**Kick-off: chilled water distribution cabinet**

Computer rooms that add in-row coolers need one place where the chiller's water is shared out and collected again. We will build a passive, free-standing cabinet for twelve cooler circuits, at 300 cabinets a year.

**Water**
- Each circuit takes 40 l/min, all twelve at once. The cabinet may lose at most 0.3 bar.
- Water or water-glycol at 7 to 13 °C; 10 bar working pressure, 15 bar proof test.
- A fitter must be able to measure, set and shut each circuit by hand, with at most 100 N. A circuit that was shut must come back to its set flow. One circuit can be disconnected while eleven run.

**Connections**
- Two 3 in copper mains, 105 mm over their insulation, with ASME B16.24 class 150 flanges. They come from below in most rooms and from above in some.
- 24 flexible pipes, 58 mm over their insulation, leave through the raised floor. They have 1 in NPT male ends.
- Our gauges have 1/4 in SAE flare hoses.

**Room**
- Up to 27 °C and 60 % relative humidity. No water may reach the floor.
- At most 1200 mm wide, 900 mm deep and 2200 mm high. The service aisle is 0.9 m wide.
- The floor may be 15 mm out of level under the cabinet.

**Handling and access**
- At most 300 kg dry. Two people move it without lifting gear, and it must not tip at 10°.
- It is locked on all sides. A locked cover holds against a pull of 150 N. One person can take off any cover, at most 25 kg.

Our shop cuts, forms, welds, machines and coats metal. Regular suppliers cover castings, forgings, mouldings, extrusions, rubber, springs, plating and standard hardware.

## Design

**What the brief adds up to**

Twelve circuits at 40 l/min make 480 l/min in each main. There are 24 branches, since every circuit needs a supply and a return. The water is colder than the dew point, which is 18.6 °C at 27 °C and 60 %. All cold metal will therefore sweat unless it is covered.

**Fitting 24 branches into 1200 mm**

1. *Four headers of six branches.* One header of twelve for each direction would be simpler. A branch in its foam is 92.4 mm wide, so twelve that touch take 1109 mm. The riser's foam adds 105 mm, which makes 1214 mm before there is any frame. Six branches at 101.6 mm pitch take 600 mm.

2. *Headers stepped in depth.* If the headers stood in one plane, pipes from the upper ones would run into the lower ones. Each lower header therefore stands 101.6 mm further forward. A 58 mm pipe passes behind the next header's foam with 26 mm to spare, or about 19 mm where one pipe overlaps a thicker end sleeve. The price is reach: the top row of valves is over 400 mm behind the front.

3. *Return above, supply below, risers at opposite rear corners.* The headers are 385 mm apart in height, with 80 mm more between the two pairs. This keeps the third header, at 860 mm, below the middle rail.

4. *Mains from either end.* Each riser has a flange at both ends, and a blind flange shuts the unused one. Changing from bottom to top entry means swapping the blind flange. A main from the roof then passes the top header's end sleeve with 6 mm to spare.

**Pipe sizes and pressure**

5. *Risers of 80 mm copper tube, headers of 67 mm, both with 2.5 mm wall.* The entry end of a riser carries the full 480 l/min, at 1.8 m/s in the 75 mm bore. The 67 mm tube would carry it at 2.65 m/s, with more than twice the loss. Each header takes half the flow, at 1.3 m/s. Hoop stress in the riser at 10 bar is 1.0 × 75 / (2 × 2.5) = 15 MPa.

6. *Brazed joints in bought tees, elbows and caps rated at 25 bar.* Only straight tube is cut in-house. Brass nipples with saddle feet are brazed over the header's 25 mm holes.

**One valve that shuts, sets and remembers**

7. *A ball valve on every branch, with a memory stop on the twelve supply valves.* A separate balancing valve would also work. It would add twelve bodies with their seals, and about 125 mm of height. Instead a plate on the supply lever is clamped where it meets a lug on the body. The valve can then be shut and reopened to the same angle, from 15 to 90 degrees.

8. *The ball is 40 mm with a 25 mm bore, between PTFE seats.* An O-ring behind one seat keeps both on the ball. The stem goes in from inside, and its 13 mm collar cannot pass the 10 mm bore.

9. *Lever force.* Pressure pushes the ball with at most 1.0 × 0.785 × 34² = 908 N. With friction of 0.1 at 20 mm radius this takes 1.8 N·m, or about 41 N at the middle of the grip, 44 mm out. The O-rings' friction, and their squeeze on the seats, come on top.

10. *Lever room.* A shut lever reaches 67 mm from its stem. That leaves 12 mm to the furthest sweep of the next memory stop.

11. *Unions and ports.* A union nut lets each pipe come off without turning it. The body has its own 50 mm hexagon for a second spanner. A flare port below each stem gives the pressure for balancing and lets it off a shut branch.

**Keeping the floor dry**

12. *12.7 mm closed-cell foam.* With a conductivity of 0.036 W/m·K and a surface film of 8 W/m²K, the surface stands 20 × 0.125 / 0.478 = 5.2 K below the room, at 21.8 °C. Foam of 6 mm would bring it to about the dew point.

13. *A stainless pan under the bare cold parts.* The levers and the valves' ports are bare and will drip. The riser clamps and the blind flanges' ports have foam covers, those on the ports to be pulled off by hand. Bare, they would drip onto the foam round the flanges, which overhangs the pan's sides by 22 mm. The pan falls 1.5 degrees to a front drain, and grommets with raised rims pass the pipes. The tube that leads the drain's water away isn't in the model yet, and the buyer has to say where it can end.

14. *PVC end tubes.* They carry the headers' dead ends into the side support plates. Copper there would take the cold out to the plates, beyond the pan.

**A frame that opens in a narrow aisle**

15. *Two welded side frames joined by six screwed rails*, of 1.5 mm steel on 3 mm side bases. The frame stays open while the manifolds go in from the sides.

16. *Lift-off panels in front and behind.* A single hinged door would be 968 mm wide in a 900 mm aisle. Two leaves would fit, but need hinges and a meeting edge in the middle of the valves. A panel stands on two tabs, tips out 5 degrees and lifts off. It weighs about 10 kg.

17. *Side panels on hooks.* Their screws are reached only from inside, so they need no lock.

18. *Castors for moving, feet for standing.* The M10 feet can lift the cabinet 18 mm.

**Making it at 300 a year**

- Frame, panels, roof and pan: punched or laser cut, then bent. Corners are relieved, and threads are drawn collars or weld nuts.
- Tubes: sawn from stock; header holes are milled.
- Valve bodies, 7,200 a year: hot forged in brass with neck, lug and port boss in one piece, then machined.
- Caps, union nuts, tails, nipples, stems and balls: turned from bar.
- Levers, 7,200 a year: stamped. Memory stops, 3,600 a year: laser cut with their scale.
- Flanges: sand cast, with a tapered hub and 5 mm fillet, then turned.
- Clamp halves, handles, latch housings and latch bolts: moulded with draft.
- Foam: sawn from tube or cut from sheet, slit and glued on.
- Bought: fittings, ports, O-rings, grommets, locks, castors, feet and fasteners.

**Order of assembly**

1. Weld and coat the side frames. Join them with the rear rails, slide in the pan from the front, then add the front rails, roof, castors and feet.
2. Braze each manifold, let it cool, fit the valves, unions and blind flange, and test at 15 bar.
3. Put the clamp halves and their spacers on the risers, glue on the foam except at the mains' flanges, where it follows on site, then fit levers and memory stops.
4. Bring the manifolds in from the sides and bolt the clamps to their brackets. Glue the foam covers round the clamps and push the others onto the blind flanges' ports.
5. Fit the support plates, side panels, lift-off panels and latches. The upper front panel comes last. No bay then stays open to reach its latch from inside, so it is hung with the latch built in and the key turned, and slams shut.

**Check against the brief**

The model that follows doesn't have the stronger castors that this table asks for, and they hold up its release.

| Target | Verdict |
|---|---|
| 12 × 40 l/min, 0.3 bar | To be tested; estimated 0.23 bar at 45 l/min a circuit |
| 10 bar, proof 15 bar | To be tested on every manifold; fittings are rated at 25 bar |
| Mains, branches, gauge hoses | Fits met: 3 in class 150 flanges, 1 in NPT sockets and 1/4 in SAE flare ports. Getting the mains in stays open: their 190.5 mm flanges do not pass the 110 and 120 mm openings, so they must be put on inside the cabinet. We must ask the buyer whether the mains can come without them, and work out how to join them there without scorching the foam |
| Entry from below or above | Met for the lagged pipe: 105 mm through 120 mm in the pan or 110 mm in the roof; with top entry the riser's port is at its foot, so air must leave through the mains |
| Measure, set, shut and reopen | Met in layout; reading a flow from the pressure drop needs a curve for each opening, still to be measured; the stop holds by one screw's friction, to be tested |
| 100 N by hand | To be tested; about 41 N without the O-rings' share |
| One circuit off, eleven running | Met in layout; the next pipe's foam begins 55 mm from the union's axis, so room for a 55 mm spanner is to be tested |
| No water on the floor | By calculation the foam stays 3 K above the dew point in open air; for the closed cabinet, where the air is cooler and the valves' foams stand 9 mm apart, this must still be worked out and tested. Drips from bare parts should go to the pan, to be tested, since the foam round the flanges overhangs its sides by 22 mm and the clamp brackets its rear edge by 4 mm. Foam covers keep the clamps and the blind flanges' ports from dripping onto that foam. The nearest valve's foam is 14 mm from a clamp bolt, so the clamp's cover passes it with only 1 mm to spare; whether it can be glued up there and keeps the brackets dry is to be tested. The pan's drain still needs its tube, or its water ends on the floor |
| 1200 × 900 × 2200 mm | Met: 1074 × 758 over handles and locks, 2009 high with the feet 18 mm below the castors |
| 0.9 m aisle | Met: a panel's top tips out 72 mm, then the panel lifts off |
| 15 mm out of level | Met with the castors as drawn: 18 mm, from which higher ones would take |
| 300 kg dry | To be weighed; estimated at up to 280 kg |
| Moved by two people | Missed: on an uneven floor two diagonal castors could carry 140 kg each, and they are rated at 100 kg. They must give way to castors rated at 150 kg, half of the 300 kg allowed; their height and trail have to be worked out against the feet, the tipping angle and the side base's skirt, which the drawn wheels clear by only 2 mm |
| No tipping at 10° | To be tested; about 13° on castors, with the centre of mass taken 1020 mm up and 30 mm behind the middle |
| Covers up to 25 kg | Met: about 10 and 21 kg |
| 150 N pull on a locked cover | Bolt about 17 MPa; whole panel to be tested |
| Locked on all sides | Met: two panels in front and two behind, each with its own latch and lock, leave no bay open; the screws of the side panels and the roof are reached only from inside |

One more tight place: the grip passes only 0.4 mm over the valve's foam, so a badly glued sleeve will rub.

design.py (build123d, millimetres) builds the pieces and their assembly, and ends with product, the parts list, where each made piece names the folder of its shop programs. Its other words: bodies: what moves as one, the first standing still; joins: how the copies of a body hold; joints: a tree, each at 0 in the pose drawn; after: joints that move first; holds_by: the pair that keeps a setting, or hand, or load; stops: copies that meet at the end of a range; springs: their two ends; order: each copy with the way it comes from, and how far; show: about six seconds of the product at work; yearly: how many are made in a year; spec: the ratings, loads, sizes and flows of such a product. Part 1 of 3:

FILE: design.py
from math import cos, radians, sin, sqrt, tan

from build123d import *


# Cabinet
WIDTH, DEPTH, HEIGHT = 1070, 750, 1991
FRAME_T, PANEL_T, SIDE_T, BASE_T = 1.5, 1.2, 1, 3
LONG_R = 3  # inside radius of the full-height bends; all others have one thickness
RELIEF = 0.5  # a corner notch runs this far past its bends
SKIRT_Z, DECK_Z = 32, 70
POST_X, POST_W, POST_D, STRIP, RECESS = 503, 50, 60, 16, 28
INNER_X, INNER_Y = POST_X - POST_W, DEPTH / 2 - POST_D
WEB_Y = 331  # the line of holes in a post's inner web
WEB_HOLE, WEB_PITCH, WEB_COUNT, WEB_RUNS = 5, 25, 7, (1290, 1770)
RECESS_HOLE_X, RECESS_HOLE_Z = 474, 1868
RAIL_L, RAIL_H, RAIL_LIP = 2 * (POST_X - STRIP - LONG_R), 101, 26
RAIL_STEP = (HEIGHT - SKIRT_Z - RAIL_H) / 2
RAIL_Z = [SKIRT_Z + RAIL_H / 2 + i * RAIL_STEP for i in range(3)]
RAIL_SCREW, RAIL_SCREW_L, RAIL_SCREW_HOLE, RAIL_SCREW_X, RAIL_SCREW_UP = 8, 12, 9, 470, 35
WELD_NUTS = {8: (14, 6.5, 10.5, 0.9), 10: (17, 8, 12.5, 1.15)}  # DIN 929: flats, height, hole, pilot
PERFORATION, PERFORATION_PITCH, PERFORATIONS = 9.5, 25.4, 35
SIDE_RAIL_Z = (RAIL_Z[0] + RAIL_H, RAIL_Z[2])
SCREW, SCREW_HOLE, SCREW_L, COLLAR_H, KEY_HOLE = 6, 7.5, 8, 1.5, 14
CUT_PLAY = 0.5  # in a cut-out, for its tolerance and the powder coat
TRAY_PLAY = 0.75  # on each side of the roof, the pan and the support plates, for bends, welds and coat
TRAY_X, TRAY_Y = INNER_X - TRAY_PLAY, INNER_Y - TRAY_PLAY
DECK_X, BASE_X, EAR_X = 424, 530, 504
ANCHOR_X, ANCHOR_Y, ANCHOR_HOLE = 478, 105, 14  # for four M12 floor anchors
FOOT_X, FOOT_Y, FOOT_Z, FOOT_D, FOOT_TRAVEL, STUD, STUD_PITCH, STUD_HOLE = 514, 358, 6, 28, 24, 10, 1.5, 11
FOOT_HOLE, RAIL_NUT_HOLE = WELD_NUTS[STUD][2], WELD_NUTS[RAIL_SCREW][2]
CASTOR_X, CASTOR_Y, WHEEL, WHEEL_W, TRAIL, AXLE = 472, 285, 50, 24, 18, 8
ROOF_LIP, ROOF_SCREW_Z, KNOCKOUT_H = 25, 1976, 0.6
PAN_W, PAN_H, PAN_FALL, PAN_SCREW_Z, WELD_GAP, UPSTAND, CONE_H = 686, 55, 1.5, 112, 0.2, 32, 46
PIPE_WAY, MAINS_WAY, MAINS_KNOCKOUT = 64, 120, 110  # 1 in and 3 in pipes pass in their foam
DRAIN_Y, DRAIN_D, DRAIN_BORE, DRAIN_COLLAR, DRAIN_L = -325, 7, 5, 12, 24  # for a tube of 6 bore
SIDE_Z, SIDE_DEEP = 75, 30
SIDE_H, SIDE_MID = HEIGHT - SIDE_Z, (HEIGHT + SIDE_Z) / 2
RIB_Y, RIB_L, HAT_W, HAT_BRIM, SIDE_RIB_DEEP = 210, 1880, 40, 15, WIDTH / 2 - SIDE_T - POST_X
HOOK_W, HOOK_L, HOOK_STEP, HOOK_DOWN, HOOK_LIFT = 16, 18, 3.5, 26, 14  # a side panel hangs on its ribs
HANDLES = [(110, 217), (-110, -217)]
HANDLE_W, HANDLE_H, HANDLE_RIM, HANDLE_DEEP = 112, 42, 4, 20
BARB, BARB_GAP = 0.8, SIDE_T + 0.3
PANEL_W, PANEL_DEEP, PANEL_GAP, PANEL_FOOT = RAIL_L, RECESS - 1, 2, 4
PANEL_H = RAIL_STEP - RAIL_H - PANEL_GAP - PANEL_FOOT
TAB_X, TAB_T, TAB_LEG, TAB_H, TAB_L, TAB_HEEL = 16.5 * PERFORATION_PITCH, 2, 28, 100, 40, 25
TAB_ROOT, TAB_POINT, TAB_SLOT, TAB_SLOT_W = (8, 21.3), (14, 17), (7.7, 22), 8  # front and back edges, in from the face
TAB_TOE, TIP, TAB_RAKE = PANEL_T + 2 * TAB_T, 5, 7.5  # a panel tips out on its tabs' toes until their heels meet the rail's lip
PANEL_RIB_DOWN, PANEL_RIB_L, PANEL_RIB_DEEP = 120, 940, 20
PLATE_X, PLATE_H, PLATE_LIP, PLATE_SCREW_IN, PLATE_SCREW_UP = 491.5, 590, 30, 17, 265
BRACKET_L, BRACKET_H, BRACKET_LIP = 168, 50, 26
BRACKET_Y = INNER_Y + FRAME_T + LONG_R

# Latch, measured down from the panel's top edge and in from its face
WALL, DRAFT, PLAY = 2, 1, 0.2
LATCH_W, LATCH_H, LATCH_DOWN = 44, 74, 46
BOX_W, BOX_H, BOX_DEEP = 40, 68, 18
WINDOW_W, WINDOW_H, WINDOW_DOWN = 26, 23, 30.5
BOX_TOP, BOX_FLOOR = LATCH_DOWN - BOX_H / 2 + WALL, LATCH_DOWN + BOX_H / 2 - WALL
CUP_H, CUP_FLOOR, TONGUE_W, TONGUE_T, TONGUE_UP, TONGUE_TIP, TONGUE_RIB, BEVEL, THROW = 22, 3, 20, 10, 6.5, 0.8, 3, 30, 8
TONGUE_IN, GUIDE_SLOT, KEEP_SLOT = BOX_DEEP - PLAY - TONGUE_T / 2, TONGUE_T + 0.5, TONGUE_T + 1.5  # in the panel and the rail
LOCK_DOWN, LOCK_D, LOCK_FLATS, LOCK_HEAD, LOCK_HEAD_T, LOCK_DEEP, PLUG = 54, 12, 10.5, 15, 2, 10, 8
LOCK_NUT_H, CAM_L, CAM_W, CAM_T, CAM_STUD, CAM_FLATS, CAM_STUD_L = 3, 17.5, 10, 2, 6, 4.6, 5.2
SPRING_X, SPRING_D, SPRING_WIRE, SPRING_FREE, SPRING_L = -13.5, 7, 0.7, 50, BOX_FLOOR - BOX_TOP - CUP_H
BOSSES, BOSS, PILOT, COVER_HOLE = [(11, -71), (-2, -71)], 6.4, 2.4, 3.4

# Manifolds: return above, riser on the right; supply below, riser on the left
INCH = 25.4
PITCH, BRANCHES, BRANCH_OFF = 4 * INCH, 6, 20
HEADER_Y, HEADER_TOP, HEADER_STEP, BAY_DROP = 120, 1710, 385, 80  # a lagged main from the roof passes behind the top header
BRANCH_X = [BRANCH_OFF + (i - (BRANCHES - 1) / 2) * PITCH for i in range(BRANCHES)]  # toward the riser
ROWS = [(1 if i < 2 else -1, HEADER_Y - i * PITCH, HEADER_TOP - i * HEADER_STEP - i // 2 * BAY_DROP) for i in range(4)]  # side, y, z
BRANCH_AT = [(x, y, z) for side, y, z in ROWS for x in sorted(side * x for x in BRANCH_X)]
RISER_X, RISER_Y = 366, 238
RISERS = [(side, z - HEADER_STEP / 2) for side, _, z in ROWS[::2]]
PIPE_WAYS, MAINS_WAYS = [(x, y) for x, y, _ in BRANCH_AT], [(side * RISER_X, RISER_Y) for side, _ in RISERS]
ARM_L = [RISER_Y - y for _, y, _ in ROWS]
HEADER, RISER, TUBE_WALL = 67, 80, 2.5
HEADER_BORE, RISER_BORE = HEADER - 2 * TUBE_WALL, RISER - 2 * TUBE_WALL
BRAZE_GAP, CUP, ELBOW_L, TEE_STOP, TEE_L = 0.1, 15, 45, 42, 67  # brazing fittings: a cup's depth, and from the centre to a cup's floor
HEADER_END, END_CUP, END_DOME = 425, 33, 18  # the copper ends over the pan
END_TUBE, END_TUBE_BORE, END_TUBE_X = 80, 72.4, 499
GROMMET_HOLE, GROMMET_D, GROMMET_LIP = 88, 96, 4
FLANGE, FLANGE_T, FLANGE_PCD, FLANGE_HOLE = 190.5, 16, 152.4, 19  # ASME B16.24 class 150, 3 in
HUB, HUB_ROOT, HUB_L, HUB_FILLET, HUB_PAD, CAST_STOCK, SOCKET_STOP = 92, 95, 38, 5, 112, 2, 4
FLANGE_UP = 108  # from a header's axis to the flange's face
GASKET_T, GASKET_SET = 3, 2.6  # free and squeezed
FLANGE_BOLT_L, FLANGE_WASHER_T = 60, 3
CLAMP_UP, CLAMP_H, CLAMP_BOLTS, CLAMP_HOLE, CLAMP_CAP, CLAMP_SLIT = 104, 40, 116, 12.2, 50, 1
CLAMP_WALL, CLAMP_WEB, CLAMP_DRAFT = 3, 3.6, 0.6
CLAMP_SADDLE, CLAMP_BOLT_L, CLAMP_BOLT_HOLE, WASHER_T = BRACKET_Y - RISER_Y, 150, 9, 1.6
SPACER, SPACER_L = 12, CLAMP_SADDLE + CLAMP_CAP - 0.5  # the nut draws the halves 0.5 closer, then bears on this steel tube
FOAM = 12.7
HEADER_FOAM, RISER_FOAM = HEADER + 2 * FOAM, RISER + 2 * FOAM
BOOT_BORE, TEE_WAY, COVER_BORE, NECK_WAY, PORT_WAY, TAIL_WAY, END_WAY = FLANGE - 5, HEADER, 56, 31, 10, 39, END_TUBE - 2  # under size, to grip
END_SLEEVE_L, BOOT_UP, BOOT_L = 187, 56, 97
SLEEVE_TIP, SLEEVE_DOWN, COVER_L = 88, 43, 67
CLAMP_ROOM = [(62, -66), (70, -61), (70, CLAMP_SADDLE + 1)]  # half the inside of a clamp's cover, about the riser's axis
CLAMP_BOX = [(65.6, -78.7), (82.7, -68), (82.7, CLAMP_SADDLE)]  # its outside; the bevel passes the nearest valve's foam
PORT_CAP_WAY = 13  # under size, to grip

# Valve, about the ball's centre; the flow runs along z and the stem points to -y
DROP = 100  # under the header's axis
BALL, BALL_W, BORE, CAVITY, CAVITY_FLOOR = 40, 30, 25, 43, 13
SEAT, SEAT_FACE, SEAT_BACK, SEAT_PLAY, SEAT_PRELOAD = 34, 12.6, 19, 0.1, 0.02
SEAT_SPIGOT, SEAT_SPIGOT_L, SEAT_FLOOR = 27.5, 1.75, SEAT_BACK + 2  # an O-ring behind the upper seat keeps both on the ball
BODY, BODY_TOP, BODY_END, WAIST, WAIST_Z, TAPER_Z = 56, 28, 78, 42, (25, 60), 19
BODY_HEX, BODY_HEX_Z, BODY_HEX_SLOPE = 50, (45, 55), 4  # a second spanner holds here while the union is turned
THREAD, CAP_PITCH, UNION_PITCH, UNION_THREAD_L = 48, 1.5, 2, 14
CAP_END, CAP_TOP, CAP_HEX, GLAND_ROOT, GLAND_BORE, GLAND_W = 14, 47, 50, 46, 49.2, 3
TAPER, SOCKET_DEEP, SOCKET_HOLE = 1 / 16, 18, 22  # taper pipe threads are cut with their taper, and drawn plain
BSP, BSP_PITCH, BSP_CORE, BSP_HAND = 33.25, INCH / 11, 30.3, 10.4  # ISO 7-1: a taper R 1 wedges in an Rp 1 socket from this depth on
NPT_MOUTH, NPT_PITCH, NPT_CORE = 33.23, INCH / 11.5, 29.4  # ASME B1.20.1, 1 in NPT socket: major diameter at its mouth, tap drill
NPT_FLOOR = NPT_MOUTH - (SOCKET_DEEP + 0.5) * TAPER  # it is drawn at this, its smallest major diameter
NIPPLE_BORE, NIPPLE_END, NIPPLE_THREAD = 25, CAP_TOP - 15, 20  # a valve is wrenched on about two turns, until its stem faces forward
SADDLE, SADDLE_Z = 48, (57, 62)  # the nipple's foot, which is brazed on the header
NECK, NECK_L, LUG_H, NECK_FILLET = 32, 47, 5.5, 2.5
PORT_DOWN, PORT_BOSS, PORT_FACE, PORT_L = 30, 18, 27, 48
PORT_G, PORT_PITCH, PORT_CORE, PORT_DEEP, PORT_GLAND, PORT_GLAND_DEEP = 9.73, INCH / 28, 8.8, 9, 13.4, 1.15  # ISO 228 G1/8, sealed by an O-ring
STEM, STEM_PLAY, STEM_COLLAR, STEM_THREAD, STEM_FLATS, STEM_TOP = 10, 0.06, 13, 8, 6, 59.5
TANG, SLOT_W, SLOT_FLOOR, COLLAR_SEAT, SEAT_CUTTER = 6, 6.3, 16, 22, 8
RING_Z, RING_ROOT, RING_W, SHOULDER = (31, 38), 7.6, 2, NECK_L + 0.3
THRUST_T, LEAD_IN, LEAD_ANGLE = 0.5, 11, 30  # a washer on the collar, and a cone that leads the rings into their bore
LEVER_T, LEVER_W, LEVER_L, LEVER_TAIL, KNEE_X, KNEE_ANGLE, LEVER_PLAY = 3, 14, 47, 16, 19, 10, 0.25  # its length counts from the knee
GRIP_X, GRIP_W, GRIP_WALL = 3, 17, 1.5
STOP, STOP_T, STOP_HUB, STOP_HOLE, STOP_TAB, STOP_TAB_W, STOP_TAB_ANGLE = 36, 2, 19.4, 15.2, 22.5, 8, -120
STOP_SCREW, STOP_SCREW_X, STOP_SLOT = 4, 12.5, 4.4
TICK_W, TICK_DEEP, TICK_X, TICK_L, TICK_STEP, TICKS = 0.3, 0.3, 15, 2.5, 15, 6
NUT_HEX, NUT_TOP, NUT_LIP, TAIL, TAIL_FLANGE, TAIL_FLANGE_T, TAIL_L = 55, BODY_END - 12, 4, 40, 45, 4, 36
TAIL_KEY, FACE_GLAND, FACE_GLAND_DEEP = 22.3, 36, 2  # takes a 7/8 in key
CHAMFER, RELIEF_W = 1, 4  # thread starts and reliefs

UP, DOWN = (Align.CENTER, Align.CENTER, Align.MIN), (Align.CENTER, Align.CENTER, Align.MAX)
BOTH = (1, -1)


def facing(point, way, x_dir=None):
    return Location(Plane(point, x_dir=x_dir, z_dir=way))


def bent(plane, points, t, length, r=None):
    """Sheet whose middle line runs through the points."""
    with BuildPart() as strip:
        with BuildSketch(plane):
            with BuildLine():
                FilletPolyline(points, radius=(r or t) + t / 2)
            trace(line_width=t)
        extrude(amount=length / 2, both=True)
    return strip.part


def channel(plane, width, depth, t, length, r=None):
    half = (width - t) / 2
    return bent(plane, [(-half, depth), (-half, t / 2), (half, t / 2), (half, depth)], t, length, r)


def tray(width, height, depth, t, r=None):
    """Four flanges folded up from a face on z = 0."""
    notches = 2 * ((r or t) + t + RELIEF)
    with BuildPart() as folded:
        add(channel(Plane.XZ, width, depth, t, height - notches, r))
        add(channel(Plane.YZ, height, depth, t, width - notches, r))
    return folded.part


def hat(depth, t, length, r=None):
    """A stiffener along x, with its brims on z = 0."""
    side, brim = (HAT_W - t) / 2, HAT_W / 2 + HAT_BRIM
    half = [(brim, t / 2), (side, t / 2), (side, depth - t / 2)]
    return bent(Plane.YZ, half + [(-y, z) for y, z in reversed(half)], t, length, r)


def tapped_collars(places, t):
    """Collars drawn through the sheet, away from the screw's head."""
    with Locations(places):
        Cylinder((SCREW + t) / 2, t + COLLAR_H, align=DOWN)
        Cylinder(SCREW / 2, t + COLLAR_H, align=DOWN, mode=Mode.SUBTRACT)


def pierce(places, d, t):
    with Locations(places):
        Cylinder(d / 2, 2 * t, mode=Mode.SUBTRACT)


def turned(*corners):
    """A ring or shaft about z, from its (diameter, z) corners."""
    with BuildPart() as body:
        with BuildSketch(Plane.XZ):
            Polygon([(d / 2, z) for d, z in corners], align=None)
        revolve(axis=Axis.Z)
    return body.part


def tube(d, bore, start, end):
    return turned((bore, start), (d, start), (d, end), (bore, end))


def hexagon(flats, start, end):
    """Hexagon bar with its corners turned off at 30 degrees."""
    corners = 1.2 * flats
    fall = (corners - flats) / 2 * tan(radians(30))
    with BuildPart() as bar:
        with BuildSketch(Plane.XY.offset(start)):
            RegularPolygon(flats / 2, 6, major_radius=False)
        extrude(amount=end - start)
        add(turned((0, start), (corners, start), (corners, end - fall), (flats, end), (0, end)), mode=Mode.INTERSECT)
    return bar.part


# ---------------------------------------------------------------- frame
def make_post(hand):
    """hand 1: right rear and left front; -1: the other two. The origin lies under the outer corner."""
    t, h = FRAME_T, FRAME_T / 2
    web_y, notch = WEB_Y - DEPTH / 2, LONG_R + t + RELIEF
    with BuildPart() as post:
        add(bent(Plane.XY.offset((HEIGHT + SKIRT_Z) / 2),
                 [(0, -h), (h - STRIP, -h), (h - STRIP, -h - RECESS), (h - POST_W, -h - RECESS), (h - POST_W, h - POST_D), (0, h - POST_D)],
                 t, HEIGHT - SKIRT_Z, LONG_R))
        with BuildSketch():  # the web and the back stand on the side base
            Polygon((0, -POST_D), (0, -RECESS - 2 * t), (notch - POST_W, -RECESS - 2 * t), (notch - POST_W, 0), (-POST_W, 0), (-POST_W, -POST_D),
                    align=None)
        extrude(amount=DECK_Z, mode=Mode.SUBTRACT)
        screws = [(RAIL_SCREW_X - POST_X, z + s * RAIL_SCREW_UP) for z in RAIL_Z for s in BOTH]
        pierce([facing((x, -RECESS, z), (0, 1, 0)) for x, z in [*screws, (RECESS_HOLE_X - POST_X, RECESS_HOLE_Z)]], RAIL_SCREW_HOLE, t)
        pierce([facing((x, -POST_D, z), (0, 1, 0)) for x, z in screws if z > DECK_Z], KEY_HOLE, t)
        pierce([facing((-POST_W, web_y, z + (i - WEB_COUNT // 2) * WEB_PITCH), (1, 0, 0)) for z in WEB_RUNS for i in range(WEB_COUNT)], WEB_HOLE, t)
        tapped_collars([facing((-POST_W, web_y, z), (-1, 0, 0)) for z in (PAN_SCREW_Z, ROOF_SCREW_Z)], t)
        tapped_collars([facing((PLATE_X - PLATE_SCREW_IN - POST_X, -POST_D, z + s * PLATE_SCREW_UP), (0, -1, 0)) for _, z in RISERS for s in BOTH], t)
    return post.part if hand > 0 else mirror(post.part, Plane.XZ)


def make_rail():
    t, h = FRAME_T, FRAME_T / 2
    half = [(RAIL_H / 2 - RAIL_LIP, RECESS - h), (RAIL_H / 2 - h, RECESS - h), (RAIL_H / 2 - h, h)]
    with BuildPart() as rail:
        add(bent(Plane.YZ, half + [(-y, z) for y, z in reversed(half)], t, RAIL_L))
        with BuildSketch(Plane.XY.offset(RECESS)):
            with Locations((0, RAIL_SCREW_UP)), GridLocations(PERFORATION_PITCH, 0, PERFORATIONS, 1):
                Rectangle(PERFORATION, PERFORATION)
        extrude(amount=-t, mode=Mode.SUBTRACT)
        with BuildSketch(Plane.XZ.offset(RAIL_H / 2)):  # the latch bolt enters here
            with Locations((0, TONGUE_IN)):
                Rectangle(TONGUE_W + TAB_SLOT_W, KEEP_SLOT)
        extrude(amount=-t, mode=Mode.SUBTRACT)
        with BuildSketch(Plane.XZ.offset(-RAIL_H / 2)):  # a panel's tabs stand here
            with Locations([(s * TAB_X, sum(TAB_SLOT) / 2) for s in BOTH]):
                Rectangle(TAB_SLOT_W, TAB_SLOT[1] - TAB_SLOT[0])
        extrude(amount=t, mode=Mode.SUBTRACT)
        pierce([(a * RAIL_SCREW_X, b * RAIL_SCREW_UP, RECESS) for a in BOTH for b in BOTH], RAIL_NUT_HOLE, t)
    return rail.part


def make_side_rail():
    with BuildPart() as rail:
        add(channel(Plane.YZ, RAIL_H, POST_W, FRAME_T, 2 * INNER_Y))
        pierce([(s * RIB_Y, 0) for s in BOTH], SCREW_HOLE, FRAME_T)
        with BuildSketch(), Locations([(x, -HOOK_DOWN - HOOK_STEP) for x in (-RIB_Y, 0, RIB_Y)]):  # the ribs hook in here
            Rectangle(HOOK_W + 2, HOOK_L + 1, align=(Align.CENTER, Align.MIN))
        extrude(amount=FRAME_T, mode=Mode.SUBTRACT)
    return rail.part


def make_side_base():
    """The origin lies on top, at the middle of the outer edge."""
    t, h = BASE_T, BASE_T / 2
    skirt, inner, ear, notch = SKIRT_Z - DECK_Z, DECK_X - BASE_X, EAR_X - BASE_X, 2 * t + RELIEF
    with BuildPart() as base:
        add(bent(Plane.XZ, [(inner + h, skirt), (inner + h, -h), (-h, -h), (-h, skirt)], t, DEPTH - 2 * notch))
        with Locations([(ear, s * DEPTH / 2) for s in BOTH]):  # room for the posts' front faces
            Box(-inner, 2 * (RECESS + FRAME_T), DECK_Z, align=(Align.MAX, Align.CENTER, Align.MAX), mode=Mode.SUBTRACT)
        add(bent(Plane.YZ.offset((ear - notch) / 2), [(h - DEPTH / 2, skirt), (h - DEPTH / 2, -h), (DEPTH / 2 - h, -h), (DEPTH / 2 - h, skirt)],
                 t, -ear - notch))
        for x, y, d in ((FOOT_X, FOOT_Y, FOOT_HOLE), (CASTOR_X, CASTOR_Y, STUD_HOLE), (ANCHOR_X, ANCHOR_Y, ANCHOR_HOLE)):
            pierce([(x - BASE_X, s * y) for s in BOTH], d, t)
    return base.part

def make_riser_bracket():
    """Each rear post has four, so that a riser can stand on either side; those in the other bay stay free."""
    with BuildPart() as bracket:
        add(channel(Plane.YZ, BRACKET_H, BRACKET_LIP, BASE_T, BRACKET_L))
        pierce([(RISER_X - INNER_X + BRACKET_L / 2 + s * CLAMP_BOLTS / 2, 0) for s in BOTH], CLAMP_BOLT_HOLE, BASE_T)
    return bracket.part


def make_support_plate(side):
    """Carries the end tubes of one manifold's headers."""
    t, middle = FRAME_T, dict(RISERS)[side]
    with BuildPart() as plate:
        add(tray(2 * TRAY_Y, PLATE_H, PLATE_LIP, t))
        pierce([(side * y, z - middle) for s, y, z in ROWS if s == side], GROMMET_HOLE, t)
        pierce([facing((a * TRAY_Y, b * PLATE_SCREW_UP, PLATE_SCREW_IN), (1, 0, 0)) for a in BOTH for b in BOTH], SCREW_HOLE, t)
    return plate.part

def make_roof():
    t = PANEL_T
    with BuildPart() as roof:
        add(tray(2 * TRAY_X, DEPTH - 2 * (RECESS + TRAY_PLAY), ROOF_LIP, t))
        with BuildSketch() as knockouts:
            with Locations([(-x, y) for x, y in PIPE_WAYS]):  # it is fitted face up
                Circle(PIPE_WAY / 2)
            with Locations(MAINS_WAYS):
                Circle(MAINS_KNOCKOUT / 2)
        extrude(amount=t + KNOCKOUT_H)
        extrude(knockouts.sketch, KNOCKOUT_H, mode=Mode.SUBTRACT)
        pierce([facing((a * TRAY_X, b * WEB_Y, HEIGHT - ROOF_SCREW_Z), (1, 0, 0)) for a in BOTH for b in BOTH], SCREW_HOLE, t)
    return roof.part


PAN = Pos(0, 2 * PANEL_T - PAN_W / 2, DECK_Z) * Rot(PAN_FALL, 0, 0) * Pos(0, PAN_W / 2 - 2 * PANEL_T)  # it falls to the drain at its front edge


def make_pan():
    # The flanges meet corner to corner and are welded shut; the beads are not drawn
    t = PANEL_T
    foot, short = 2 * t + RELIEF, 2 * (t + WELD_GAP)
    with BuildPart() as pan:
        add(tray(2 * TRAY_X, PAN_W, PAN_H, t))
        with BuildSketch(Plane.XY.offset(foot)):
            with GridLocations(2 * TRAY_X - t, 0, 2, 1):
                Rectangle(t, PAN_W - short)
            with GridLocations(0, PAN_W - t, 1, 2):
                Rectangle(2 * TRAY_X - short, t)
        extrude(amount=PAN_H - foot)
        for places, d in ((PIPE_WAYS, PIPE_WAY), (MAINS_WAYS, MAINS_WAY), ([(0, DRAIN_Y)], DRAIN_D)):
            pierce(places, d, t)
        pierce([PAN.inverse() * facing((a * TRAY_X, b * WEB_Y, PAN_SCREW_Z), (1, 0, 0)) for a in BOTH for b in BOTH], SCREW_HOLE, t)
    return pan.part


def make_drain():
    spigot = DRAIN_D - 2 * BRAZE_GAP
    return turned((DRAIN_BORE, PANEL_T), (spigot, PANEL_T), (spigot, 0), (DRAIN_COLLAR, 0), (DRAIN_COLLAR, -WALL), (DRAIN_D, -WALL),
                  (DRAIN_D, 3 * CHAMFER - DRAIN_L), (DRAIN_D - CHAMFER, -DRAIN_L), (DRAIN_BORE, -DRAIN_L))


# ---------------------------------------------------------------- panels: x across, y up, z inward
def make_side_panel():
    with BuildPart() as panel:
        add(tray(DEPTH, SIDE_H, SIDE_DEEP, SIDE_T, LONG_R))
        with BuildSketch():
            with Locations(HANDLES):
                Rectangle(HANDLE_W - 2 * HANDLE_RIM + CUT_PLAY, HANDLE_H - 2 * HANDLE_RIM + CUT_PLAY)
        extrude(amount=SIDE_T, mode=Mode.SUBTRACT)
        with Locations([(s * FOOT_Y, -SIDE_H / 2, WIDTH / 2 - FOOT_X - KEY_HOLE / 2) for s in BOTH]):  # clears the feet
            Box(KEY_HOLE, 2 * SIDE_T, SIDE_DEEP, align=UP, mode=Mode.SUBTRACT)
    return panel.part


def make_side_rib():
    t, root, crown = FRAME_T, SIDE_RAIL_Z[1] - HOOK_DOWN - SIDE_MID, SIDE_RIB_DEEP - FRAME_T / 2
    reach = HOOK_L - HOOK_STEP * (sqrt(2) - 1)
    with BuildPart() as rib:
        add(hat(SIDE_RIB_DEEP, t, RIB_L, LONG_R))
        tapped_collars([Pos(z - SIDE_MID, 0, SIDE_RIB_DEEP) for z in SIDE_RAIL_Z], t)
        with Locations((root + (t - HOOK_L) / 2, 0, crown)):  # a lanced hook hangs in the upper side rail
            Box(HOOK_L + t, HOOK_W, t, mode=Mode.SUBTRACT)
        add(bent(Plane.XZ, [(root + t, crown), (root, crown), (root - HOOK_STEP, crown + HOOK_STEP), (root - reach, crown + HOOK_STEP)], t, HOOK_W, t / 4))
    return rib.part


def make_handle():
    w, h = HANDLE_W - 2 * HANDLE_RIM, HANDLE_H - 2 * HANDLE_RIM
    with BuildPart() as handle:
        with BuildSketch():
            RectangleRounded(HANDLE_W, HANDLE_H, 3)
        extrude(amount=-WALL, taper=DRAFT)
        with BuildSketch():
            RectangleRounded(w, h, 3)
        extrude(amount=HANDLE_DEEP, taper=DRAFT)
        with BuildSketch(Plane.YZ):  # barbs that snap behind the sheet
            for s in BOTH:
                Polygon([(s * (h / 2 + y), BARB_GAP + z) for y, z in ((-1, 0), (BARB, 0), (BARB, 0.5), (-1, 6))][::s], align=None)
        extrude(amount=w / 8, both=True)
        with BuildSketch(Plane.XY.offset(-WALL)):
            RectangleRounded(w - 2 * WALL, h - 2 * WALL, 1.5)
        extrude(amount=HANDLE_DEEP, taper=DRAFT, mode=Mode.SUBTRACT)
        fillet(handle.edges().group_by(Axis.Z)[-2], WALL / 2)
        fillet(handle.edges().group_by(Axis.Z)[-1], WALL)
    return handle.part


def make_panel():
    """Lift-off panel, front and back. The origin lies at the middle of the top edge."""
    t = PANEL_T
    with BuildPart() as panel:
        with Locations((0, -PANEL_H / 2)):
            add(tray(PANEL_W, PANEL_H, PANEL_DEEP, t))
        with Locations([(s * TAB_X, -PANEL_H, TAB_TOE - CUT_PLAY) for s in BOTH]):  # the tabs pass here
            Box(TAB_T + 2 * CUT_PLAY, 2 * t, PANEL_DEEP, align=UP, mode=Mode.SUBTRACT)
        with Locations((0, -LATCH_DOWN)):
            Box(BOX_W + CUT_PLAY, BOX_H + CUT_PLAY, 2 * t, mode=Mode.SUBTRACT)
        with Locations((0, 0, TONGUE_IN)):
            Box(TONGUE_W + 2 * WALL, 2 * t, GUIDE_SLOT, mode=Mode.SUBTRACT)
    return panel.part


def make_panel_tab():
    """An angle whose pointed blade stands edgewise in the rail below; y = 0 is the rail's top."""
    t, low, back, lean = TAB_T, 2 * PANEL_FOOT, PANEL_DEEP - 1, radians(TIP)
    heel = TAB_TOE + (RECESS - FRAME_T - TAB_TOE - TAB_HEEL * sin(lean)) / cos(lean)
    with BuildPart() as tab:
        add(bent(Plane.XZ.offset(-low - TAB_H / 2), [(TAB_LEG, PANEL_T + t / 2), (0, PANEL_T + t / 2), (0, back)], t, TAB_H))
        with BuildSketch(Plane.YZ):
            Polygon((low, back), (0, back), (0, TAB_ROOT[1]), (-TAB_HEEL, heel), (-TAB_L, TAB_POINT[1]), (-TAB_L, TAB_POINT[0]), (0, TAB_ROOT[0]),
                    (0, TAB_TOE), (low, TAB_TOE), align=None)
        extrude(amount=t / 2, both=True)
    return tab.part


def make_panel_rib():
    return hat(PANEL_RIB_DEEP, PANEL_T, PANEL_RIB_L)


def double_d(d, flats, play=0):
    Circle((d + play) / 2)
    Rectangle(flats + play, 2 * d, mode=Mode.INTERSECT)


def make_latch_housing():
    well_l = BOX_FLOOR - BOX_TOP - CUP_H - THROW
    with BuildPart() as housing:
        with BuildSketch(), Locations((0, -LATCH_DOWN)):
            RectangleRounded(LATCH_W, LATCH_H, 2)
        extrude(amount=-WALL, taper=DRAFT)
        with BuildSketch(), Locations((0, -LATCH_DOWN)):
            RectangleRounded(BOX_W, BOX_H, 2)
        extrude(amount=BOX_DEEP, taper=DRAFT)
        with BuildSketch(), Locations((0, -LATCH_DOWN)):
            Rectangle(BOX_W - 2 * WALL, BOX_H - 2 * WALL)
        extrude(amount=BOX_DEEP, taper=-DRAFT, mode=Mode.SUBTRACT)
        # the spring lies on a low rib, beside a high one whose end stops the bolt
        for x, high in ((SPRING_X, BOX_DEEP - SPRING_D - 2 * PLAY), (SPRING_X + SPRING_D / 2 + 1, BOX_DEEP)):
            with BuildSketch(), Locations((x, -BOX_FLOOR + (well_l - 1) / 2)):
                Rectangle(1.5, well_l + 1)
            extrude(amount=high, taper=0.6 * DRAFT)
        with BuildSketch(), Locations(BOSSES):
            Circle(BOSS / 2)
        extrude(amount=BOX_DEEP, taper=DRAFT)
        with BuildSketch(Plane.XY.offset(BOX_DEEP)), Locations(BOSSES):
            Circle(PILOT / 2)
        extrude(amount=-BOX_DEEP, taper=0.6 * DRAFT, mode=Mode.SUBTRACT)
        with BuildSketch(Plane.XY.offset(BOX_DEEP - TONGUE_T - 2 * PLAY)), Locations((0, -BOX_TOP)):
            Rectangle(TONGUE_W + 2 * PLAY, 4 * WALL)
        extrude(amount=BOX_DEEP, taper=-DRAFT, mode=Mode.SUBTRACT)
        with BuildSketch():
            with Locations((0, -LOCK_DOWN)):
                double_d(LOCK_D, LOCK_FLATS, PLAY)
            with Locations((0, -WINDOW_DOWN)):
                RectangleRounded(WINDOW_W, WINDOW_H, 3)
        extrude(amount=-WALL, mode=Mode.SUBTRACT)
    return housing.part


def make_latch_bolt():
    """A finger cup with a tongue, bevelled so that the panel slams shut."""
    back, width = BOX_DEEP - PLAY, BOX_W - 2 * WALL - PLAY
    root = back - TONGUE_T
    with BuildPart() as bolt:
        with BuildSketch(Plane.XY.offset(root)), Locations((0, -BOX_TOP - 1)):
            Rectangle(TONGUE_W, BOX_TOP + 1 + TONGUE_UP, align=(Align.CENTER, Align.MIN))
        extrude(amount=TONGUE_T, taper=DRAFT)
        split(bisect_by=Plane((0, TONGUE_UP, root + TONGUE_TIP), z_dir=(0, -1, -tan(radians(BEVEL)))))
        with BuildSketch(Plane.XY.offset(root + CUP_FLOOR)), GridLocations((TONGUE_W - TONGUE_RIB) / 2, 0, 2, 1):  # cored out between three ribs
            Rectangle((TONGUE_W - 3 * TONGUE_RIB) / 2, 3 * BOX_TOP)
        extrude(amount=TONGUE_T, taper=-DRAFT, mode=Mode.SUBTRACT)
        with BuildSketch(Plane.XY.offset(root)) as cup, Locations((0, -BOX_TOP - CUP_H / 2)):
            RectangleRounded(width, CUP_H, 2)
        extrude(amount=TONGUE_T, taper=DRAFT)
        extrude(cup.sketch, PLAY - root, taper=DRAFT)
        with BuildSketch(Plane.XY.offset(back - CUP_FLOOR)), Locations((0, -BOX_TOP - CUP_H / 2)):
            RectangleRounded(width - 2.5 * WALL, CUP_H - 2.5 * WALL, 1)
        extrude(amount=CUP_FLOOR - back, taper=-DRAFT, mode=Mode.SUBTRACT)
    return bolt.part


def make_latch_cover():
    """Its legs bear on the panel, so that two screws clamp the housing in its cut-out."""
    t = PANEL_T
    with BuildPart() as cover:
        with Locations(Location((0, -LATCH_DOWN, BOX_DEEP + t), (0, 180, 0))):
            add(channel(Plane.XZ, LATCH_W + t, BOX_DEEP, t, BOX_H))
        pierce([(x, y, BOX_DEEP) for x, y in BOSSES], COVER_HOLE, t)
    return cover.part


def make_latch_spring():
    return tube(SPRING_D, SPRING_D - 2 * SPRING_WIRE, 0, SPRING_L)


def make_lock_barrel():
    with BuildPart() as barrel:
        with BuildSketch(Plane.XY.offset(-WALL)):
            double_d(LOCK_D, LOCK_FLATS)
        extrude(amount=WALL + LOCK_DEEP)
        add(turned((0, -WALL), (LOCK_HEAD + 1, -WALL), (LOCK_HEAD, -WALL - LOCK_HEAD_T), (0, -WALL - LOCK_HEAD_T)))
        Hole(PLUG / 2 + 0.05)
    return barrel.part


def make_lock_plug():
    face = -WALL - LOCK_HEAD_T
    with BuildPart() as plug:
        add(tube(PLUG, 0, face, LOCK_DEEP + PLAY))
        with BuildSketch(Plane.XY.offset(LOCK_DEEP + PLAY)):
            double_d(CAM_STUD, CAM_FLATS)
        extrude(amount=CAM_STUD_L)
        with Locations((0, 0, face)):
            Box(1.5, 5.5, 6, align=UP, mode=Mode.SUBTRACT)
    return plug.part


def make_lock_nut():
    with BuildPart() as nut:
        add(tube(LOCK_HEAD, LOCK_D, 0, LOCK_NUT_H))
        with Locations((0, 0, LOCK_NUT_H)):
            Box(1.5, 2 * LOCK_HEAD, 1, align=DOWN, mode=Mode.SUBTRACT)
    return nut.part


def make_lock_cam():
    with BuildPart() as cam:
        with BuildSketch(), Locations((0, (CAM_L - CAM_W / 2) / 2)):
            SlotCenterToCenter(CAM_L - CAM_W / 2, CAM_W, rotation=90)
        extrude(amount=CAM_T)
        with BuildSketch():
            double_d(CAM_STUD, CAM_FLATS, 0.1)
        extrude(amount=CAM_T, mode=Mode.SUBTRACT)
    return cam.part


# ---------------------------------------------------------------- pipes and their foam
def make_header():
    """Along x, holes down, with the elbow's end toward +x."""
    with BuildPart() as header:
        add(Rot(0, 90, 0) * tube(HEADER, HEADER_BORE, -HEADER_END, RISER_X - ELBOW_L))
        with Locations([(x, 0) for x in BRANCH_X]):
            Cylinder(NIPPLE_BORE / 2, HEADER, align=DOWN, mode=Mode.SUBTRACT)
    return header.part


def make_header_foam(side):
    """Along x, holes down, mitred toward +y at the riser's side."""
    with BuildPart() as foam:
        add(Rot(0, side * 90, 0) * tube(HEADER_FOAM, HEADER, END_CUP - HEADER_END, RISER_X + HEADER_FOAM))
        split(bisect_by=Plane((side * RISER_X, 0, 0), z_dir=(side, 1, 0)), keep=Keep.BOTTOM)
        with Locations([(side * x, 0) for x in BRANCH_X]):
            Cylinder(SADDLE / 2, HEADER_FOAM, align=DOWN, mode=Mode.SUBTRACT)
    return foam.part


def make_arm(row):
    return tube(HEADER, HEADER_BORE, ELBOW_L, ARM_L[row] - TEE_STOP)


def make_arm_foam(row):
    """Along x, from the mitre to a saddle on the tee's foam."""
    with BuildPart() as foam:
        add(Rot(0, 90, 0) * tube(HEADER_FOAM, HEADER, -HEADER_FOAM, ARM_L[row]))
        split(bisect_by=Plane((0, 0, 0), z_dir=(1, 1, 0)))
        pierce([(ARM_L[row], 0)], RISER_FOAM, HEADER_FOAM)
    return foam.part


def make_riser():
    return tube(RISER, RISER_BORE, TEE_STOP - HEADER_STEP / 2, HEADER_STEP / 2 - TEE_STOP)


def make_riser_stub():
    return tube(RISER, RISER_BORE, TEE_STOP, FLANGE_UP - SOCKET_STOP)


def make_end_tube():
    """Plastic, so that it carries the header's end into the support plate and no cold with it."""
    return tube(END_TUBE, END_TUBE_BORE, 0, END_TUBE_X - HEADER_END + END_CUP)


def make_tee_foam():
    with BuildPart() as foam:
        add(tube(RISER_FOAM, RISER, CLAMP_UP + (CLAMP_H - HEADER_STEP) / 2, FLANGE_UP - HUB_L))
        Cylinder(TEE_WAY / 2, RISER_FOAM, rotation=(90, 0, 0), align=UP, mode=Mode.SUBTRACT)
    return foam.part


def make_riser_foam():
    return tube(RISER_FOAM, RISER, CLAMP_H / 2 - CLAMP_UP, CLAMP_UP - CLAMP_H / 2)


def make_end_sleeve():
    return tube(HEADER_FOAM + 2 * FOAM, HEADER_FOAM, FOAM, FOAM + END_SLEEVE_L)


def make_end_ring():
    return tube(HEADER_FOAM + 2 * FOAM, END_WAY, 0, FOAM)


def make_boot():
    return tube(FLANGE + 2 * FOAM, BOOT_BORE, 0, BOOT_L)


def make_boot_collar():
    return tube(BOOT_BORE, RISER_FOAM, 0, FOAM)


def make_boot_lid():
    return tube(BOOT_BORE, PORT_WAY, -FOAM, 0)


def make_port_cover():
    """Stands on the boot's lid, and is pulled off the port by hand."""
    d, high = PORT_CAP_WAY + 2 * FOAM, FLANGE_UP + GASKET_SET + FLANGE_T + PORT_L - BOOT_UP - BOOT_L
    return turned((0, high), (PORT_CAP_WAY, high), (PORT_CAP_WAY, 0), (d, 0), (d, high + FOAM), (0, high + FOAM))


def make_valve_sleeve():
    with BuildPart() as sleeve:
        add(tube(HEADER_FOAM, HEADER, -SLEEVE_DOWN, SLEEVE_TIP))
        pierce([facing((0, 0, DROP), (1, 0, 0))], HEADER_FOAM, HEADER_FOAM)
        with BuildSketch(Plane.XZ):
            Circle(NECK_WAY / 2)
            with Locations((0, -PORT_DOWN)):
                Circle(PORT_WAY / 2)
        extrude(amount=HEADER_FOAM, mode=Mode.SUBTRACT)
    return sleeve.part


def make_union_cover():
    return tube(HEADER_FOAM, COVER_BORE, -SLEEVE_DOWN - COVER_L, -SLEEVE_DOWN)


def make_cover_ring():
    return tube(HEADER_FOAM, TAIL_WAY, 0, FOAM)


def make_clamp_half(depth):
    """A strap with two webs that run into the bolt tubes; the riser lies along y, and the bolts along z."""
    foot, high, tube_d = Plane.XY.offset(CLAMP_SLIT), depth - CLAMP_SLIT, CLAMP_HOLE + 2 * CLAMP_WEB
    with BuildPart() as half:
        with BuildSketch(foot):
            SlotCenterToCenter(CLAMP_BOLTS, tube_d)
        extrude(amount=high, taper=CLAMP_DRAFT)
        with BuildSketch(foot) as pocket:
            Rectangle(CLAMP_BOLTS, CLAMP_HOLE)
            with GridLocations(CLAMP_BOLTS, 0, 2, 1):
                Circle(tube_d / 2, mode=Mode.SUBTRACT)
            fillet(pocket.vertices(), 0.8)
        extrude(amount=high, taper=-CLAMP_DRAFT, mode=Mode.SUBTRACT)
        with BuildSketch(foot):
            Rectangle(CLAMP_WEB, CLAMP_H - 1)
        extrude(amount=high, taper=CLAMP_DRAFT)
        with BuildPart():
            with BuildSketch(foot):
                RectangleRounded(CLAMP_BOLTS + tube_d + 2 * WALL, CLAMP_H, 3)
            extrude(amount=high, taper=CLAMP_DRAFT)
            with BuildSketch(Plane.XZ):
                Circle(RISER / 2 + CLAMP_WALL)
                Rectangle(2 * CLAMP_BOLTS, 2 * (CLAMP_SLIT + CLAMP_WALL))
            extrude(amount=CLAMP_H, both=True, mode=Mode.INTERSECT)
        with BuildSketch(foot), GridLocations(CLAMP_BOLTS, 0, 2, 1):
            Circle(CLAMP_HOLE / 2)
        extrude(amount=high, taper=-CLAMP_DRAFT, mode=Mode.SUBTRACT)
        Cylinder(RISER / 2, CLAMP_H, rotation=(90, 0, 0), mode=Mode.SUBTRACT)
    return half.part


def make_clamp_spacer():
    return tube(SPACER, CLAMP_BOLT_HOLE, 0, SPACER_L)

def make_clamp_cover():
    """A foam box round a bolted clamp, closed behind by the bracket; the riser lies along z."""
    with BuildPart() as cover:
        for half, high, mode in ((CLAMP_BOX, CLAMP_H / 2 + FOAM, Mode.ADD), (CLAMP_ROOM, CLAMP_H / 2, Mode.SUBTRACT)):
            with BuildSketch():
                Polygon([*half, *[(-x, y) for x, y in reversed(half)]], align=None)
            extrude(amount=high, both=True, mode=mode)
        Cylinder(RISER_FOAM / 2, 2 * CLAMP_H, mode=Mode.SUBTRACT)
    return cover.part


def bolt_circle():
    return PolarLocations(FLANGE_PCD / 2, 4, 45)


def rims(shape, d):
    return shape.edges().filter_by(GeomType.CIRCLE).filter_by(lambda edge: abs(2 * edge.radius - d) < 0.01)


def make_flange():
    socket, pad = RISER + 2 * BRAZE_GAP, -FLANGE_T - CAST_STOCK
    with BuildPart() as flange:
        add(turned((RISER_BORE, 0), (FLANGE, 0), (FLANGE, -FLANGE_T), (HUB_PAD, -FLANGE_T), (HUB_PAD, pad), (HUB_ROOT, pad),
                   (HUB, -HUB_L), (socket, -HUB_L), (socket, -SOCKET_STOP), (RISER_BORE, -SOCKET_STOP)))
        fillet(rims(flange, HUB_ROOT), HUB_FILLET)
        with bolt_circle():
            Hole(FLANGE_HOLE / 2)
    return flange.part


def bolted_disc(bore, t):
    with BuildPart() as disc:
        add(tube(FLANGE, bore, 0, t))
        with bolt_circle():
            Hole(FLANGE_HOLE / 2)
    return disc.part


def make_blind_flange():
    """Its port vents the manifold and gives the pressure ahead of the valves; on the riser's foot it drains."""
    return bolted_disc(PORT_G, FLANGE_T)


def make_gasket():
    return bolted_disc(RISER, GASKET_T)


# ---------------------------------------------------------------- valve
NIPPLE_TOP = DROP - sqrt(HEADER ** 2 - SADDLE ** 2) / 2 + 0.5
NIPPLE_OUTSIDE = [(BSP - 3 * CHAMFER, NIPPLE_END), (BSP, NIPPLE_END + 1.5 * CHAMFER), (BSP, SADDLE_Z[0]), (SADDLE, SADDLE_Z[1]), (SADDLE, NIPPLE_TOP)]


def make_nipple():
    with BuildPart() as nipple:
        add(turned((NIPPLE_BORE, NIPPLE_END), *NIPPLE_OUTSIDE, (NIPPLE_BORE, NIPPLE_TOP)))
        pierce([facing((0, 0, DROP), (1, 0, 0))], HEADER + BRAZE_GAP, SADDLE)
    return nipple.part

BODY_OUTSIDE = [(BODY, BODY_TOP), (BODY, -TAPER_Z), (WAIST, -WAIST_Z[0]), (WAIST, -WAIST_Z[1]), (THREAD, UNION_THREAD_L - BODY_END),
                (THREAD, CHAMFER - BODY_END), (THREAD - 2 * CHAMFER, -BODY_END)]
BODY_INSIDE = [(GLAND_BORE + CHAMFER, BODY_TOP), (GLAND_BORE, BODY_TOP - CHAMFER / 2), (GLAND_BORE, BODY_TOP - GLAND_W - 0.5),
               (THREAD, BODY_TOP - GLAND_W - 0.5), (THREAD, CAP_END), (THREAD + 0.5, CAP_END), (THREAD + 0.5, CAP_END - RELIEF_W),
               (CAVITY, CAP_END - RELIEF_W), (CAVITY, -CAVITY_FLOOR), (SEAT, -CAVITY_FLOOR), (SEAT, -SEAT_BACK), (BORE, -SEAT_BACK), (BORE, -BODY_END)]


def spanner_flats():
    top, bottom, corners = -BODY_HEX_Z[0], -BODY_HEX_Z[1], BODY_HEX / cos(radians(30)) - CHAMFER
    with BuildPart() as flats:
        add(turned((0, -WAIST_Z[0]), (WAIST, -WAIST_Z[0]), (WAIST, top + BODY_HEX_SLOPE), (corners, top), (corners, bottom), (WAIST, bottom - BODY_HEX_SLOPE),
                   (0, bottom - BODY_HEX_SLOPE)))
        fillet(rims(flats, WAIST).sort_by(Axis.Z)[1], NECK_FILLET)
        with BuildSketch():
            RegularPolygon(BODY_HEX / 2, 6, major_radius=False, rotation=30)
        extrude(amount=-BODY_END, mode=Mode.INTERSECT)
    return flats.part


def make_valve_body():
    with BuildPart() as body:
        add(turned((0, BODY_TOP), *BODY_OUTSIDE, (0, -BODY_END)))
        add(spanner_flats())
        with BuildSketch(Plane.XZ) as neck:
            Circle(NECK / 2)
        extrude(amount=NECK_L)
        fillet(body.edges(Select.NEW), NECK_FILLET)
        with BuildSketch(Plane.XZ.offset(NECK_L)):  # the lug that stops the lever both ways
            add(neck.sketch_local)
            with Locations((-LEVER_W / 2, LEVER_W / 2)):
                Rectangle(NECK, NECK, align=(Align.MAX, Align.MIN), mode=Mode.INTERSECT)
        extrude(amount=LUG_H)
        with BuildSketch(Plane.XZ), Locations((0, -PORT_DOWN)):
            Circle(PORT_BOSS / 2)
        extrude(amount=PORT_FACE)
        add(turned((0, BODY_TOP), *BODY_INSIDE, (0, -BODY_END)), mode=Mode.SUBTRACT)
        with BuildSketch(Plane.XY.offset(-STEM_COLLAR / 2 - 1)), Locations((0, SEAT_CUTTER / 2 - COLLAR_SEAT)):  # a flat for the stem's collar
            SlotCenterToCenter(STEM_COLLAR, SEAT_CUTTER)
        extrude(amount=BODY_TOP, mode=Mode.SUBTRACT)
        with Locations(facing((0, -NECK_L, 0), (0, -1, 0))):
            Cylinder(STEM / 2, NECK_L, align=DOWN, mode=Mode.SUBTRACT)
        with Locations(facing((0, -COLLAR_SEAT, 0), (0, -1, 0))):
            Cone(LEAD_IN / 2, STEM / 2, (LEAD_IN - STEM) / 2 / tan(radians(LEAD_ANGLE)), align=UP, mode=Mode.SUBTRACT)
        with Locations(facing((0, -PORT_FACE, -PORT_DOWN), (0, -1, 0))):
            CounterBoreHole(PORT_CORE / 2, PORT_G / 2, PORT_DEEP, PORT_FACE)
    return body.part


CAP_OUTSIDE = [(THREAD - 2 * CHAMFER, CAP_END), (THREAD, CAP_END + CHAMFER), (THREAD, BODY_TOP - GLAND_W), (GLAND_ROOT, BODY_TOP - GLAND_W),
               (GLAND_ROOT, BODY_TOP)]


def pipe_socket(d, mouth, way):
    """A threaded socket's corners, from the relief at its floor to its mouth."""
    return [(d + 0.5, mouth - way * SOCKET_HOLE), (d + 0.5, mouth - way * SOCKET_DEEP), (d, mouth - way * SOCKET_DEEP), (d, mouth)]


def make_valve_cap():
    with BuildPart() as cap:
        add(hexagon(CAP_HEX, BODY_TOP, CAP_TOP))
        add(turned((0, CAP_END), *CAP_OUTSIDE, (0, BODY_TOP)))
        add(turned((0, CAP_END), (SEAT, CAP_END), (SEAT, SEAT_FLOOR), (BORE, SEAT_FLOOR), (BORE, CAP_TOP - SOCKET_HOLE), *pipe_socket(BSP, CAP_TOP, 1),
                   (0, CAP_TOP)), mode=Mode.SUBTRACT)
    return cap.part


def make_seat():
    with BuildPart() as seat:
        add(tube(SEAT - SEAT_PLAY, BORE, SEAT_FACE, SEAT_BACK))
        Sphere(BALL / 2 - SEAT_PRELOAD, mode=Mode.SUBTRACT)
    return seat.part


def make_sprung_seat():
    with BuildPart() as seat:
        add(turned((BORE, SEAT_FACE), (SEAT - SEAT_PLAY, SEAT_FACE), (SEAT - SEAT_PLAY, SEAT_BACK), (SEAT_SPIGOT, SEAT_BACK),
                   (SEAT_SPIGOT, SEAT_BACK + SEAT_SPIGOT_L), (BORE, SEAT_BACK + SEAT_SPIGOT_L)))
        Sphere(BALL / 2 - SEAT_PRELOAD, mode=Mode.SUBTRACT)
    return seat.part


def make_ball():
    """Bored along z, with the stem's slot across the bore."""
    with BuildPart() as ball:
        Sphere(BALL / 2)
        add(tube(2 * BALL, BORE, -BALL_W / 2, BALL_W / 2), mode=Mode.INTERSECT)
        with Locations(facing((0, -SLOT_FLOOR, 0), (0, -1, 0), (1, 0, 0))):
            Box(BALL, SLOT_W, BALL, align=UP, mode=Mode.SUBTRACT)
    return ball.part


SHAFT, TANG_END, COLLAR_Z, COLLAR_TOP = STEM - STEM_PLAY, SLOT_FLOOR + 0.5, BALL / 2 + 0.1, COLLAR_SEAT - THRUST_T
STEM_OUTSIDE = [(STEM_THREAD - 1.5, STEM_TOP), (STEM_THREAD, STEM_TOP - 0.75), (STEM_THREAD, SHOULDER), (SHAFT, SHOULDER), (SHAFT, COLLAR_TOP),
                (STEM_COLLAR, COLLAR_TOP), (STEM_COLLAR, TANG_END)]


def make_stem():
    with BuildPart() as stem:
        add(turned((0, STEM_TOP), *STEM_OUTSIDE, (0, TANG_END)))
        for z in RING_Z:
            add(tube(STEM, RING_ROOT, z - RING_W / 2, z + RING_W / 2), mode=Mode.SUBTRACT)
        with Locations([(s * (TANG + STEM) / 2, 0, COLLAR_Z) for s in BOTH]):
            Box(STEM, BALL, BALL, align=DOWN, mode=Mode.SUBTRACT)
        with Locations([(0, s * (STEM_FLATS + STEM) / 2, SHOULDER) for s in BOTH]):
            Box(BALL, STEM, BALL, align=UP, mode=Mode.SUBTRACT)
    return stem.part


KNEE = Pos(KNEE_X, 0, LEVER_T / 2) * Rot(0, -KNEE_ANGLE, 0)


def make_lever():
    t, end = LEVER_T, (KNEE * Pos(LEVER_L, 0)).position
    with BuildPart() as lever:
        add(bent(Plane.XZ, [(-LEVER_TAIL, t / 2), (KNEE_X, t / 2), (end.X, end.Z)], t, LEVER_W))
        fillet(lever.edges().filter_by(Axis.Z).group_by(Axis.X)[0], 2)
        fillet(lever.edges().filter_by(KNEE.z_axis).group_by(Axis.X)[-1], LEVER_W / 2 - 1)
        with BuildSketch():
            Circle((STEM_THREAD + LEVER_PLAY) / 2)
            Rectangle(LEVER_W, STEM_FLATS + LEVER_PLAY, mode=Mode.INTERSECT)
        extrude(amount=t, mode=Mode.SUBTRACT)
        pierce([(STOP_SCREW_X, 0)], STOP_SCREW, t)  # tapped for the memory stop's screw
    return lever.part


def make_grip():
    """The origin lies in the lever's knee."""
    end = LEVER_L + (GRIP_W - LEVER_W) / 2
    with BuildPart() as grip:
        with BuildSketch() as outline:
            with Locations(((GRIP_X + end) / 2, 0)):
                Rectangle(end - GRIP_X, GRIP_W)
            fillet(outline.vertices().group_by(Axis.X)[-1], GRIP_W / 2 - 1)
            fillet(outline.vertices().group_by(Axis.X)[0], 3)
        extrude(amount=LEVER_T / 2 + GRIP_WALL, both=True)
        fillet(grip.faces().filter_by(Axis.Z).edges(), GRIP_WALL)
        add(KNEE.inverse() * make_lever(), mode=Mode.SUBTRACT)
    return grip.part


TICK_PLACES = [Rot(0, 0, -TICK_STEP * i) * Pos(TICK_X, -LEVER_W / 2) for i in range(TICKS)]


def make_memory_stop():
    """Turns round a supply lever's nut and is clamped by a screw of its own; its wing meets the lug at the set opening, read at the lever's edge."""
    swing = CenterArc((0, 0), STOP_SCREW_X, 0, -TICK_STEP * (TICKS - 1))
    with BuildPart() as stop:
        with BuildSketch():
            with Locations((-LEVER_W / 2, LEVER_W / 2)):
                Rectangle(STOP, STOP, align=(Align.MIN, Align.MAX))
            Circle(STOP / 2, mode=Mode.INTERSECT)
            Circle(STOP_HUB / 2)
            with PolarLocations(STOP_TAB - STOP_TAB_W, 1, STOP_TAB_ANGLE):
                SlotOverall(2 * STOP_TAB_W, STOP_TAB_W)
            Circle(STOP_HOLE / 2, mode=Mode.SUBTRACT)
            SlotArc(swing, STOP_SLOT, mode=Mode.SUBTRACT)
        extrude(amount=STOP_T)
        with BuildSketch(Plane.XY.offset(STOP_T)):
            with Locations(TICK_PLACES):
                Rectangle(TICK_L, TICK_W)
        extrude(amount=-TICK_DEEP, mode=Mode.SUBTRACT)
    return stop.part


NUT_FLOOR = BODY_END + TAIL_FLANGE_T
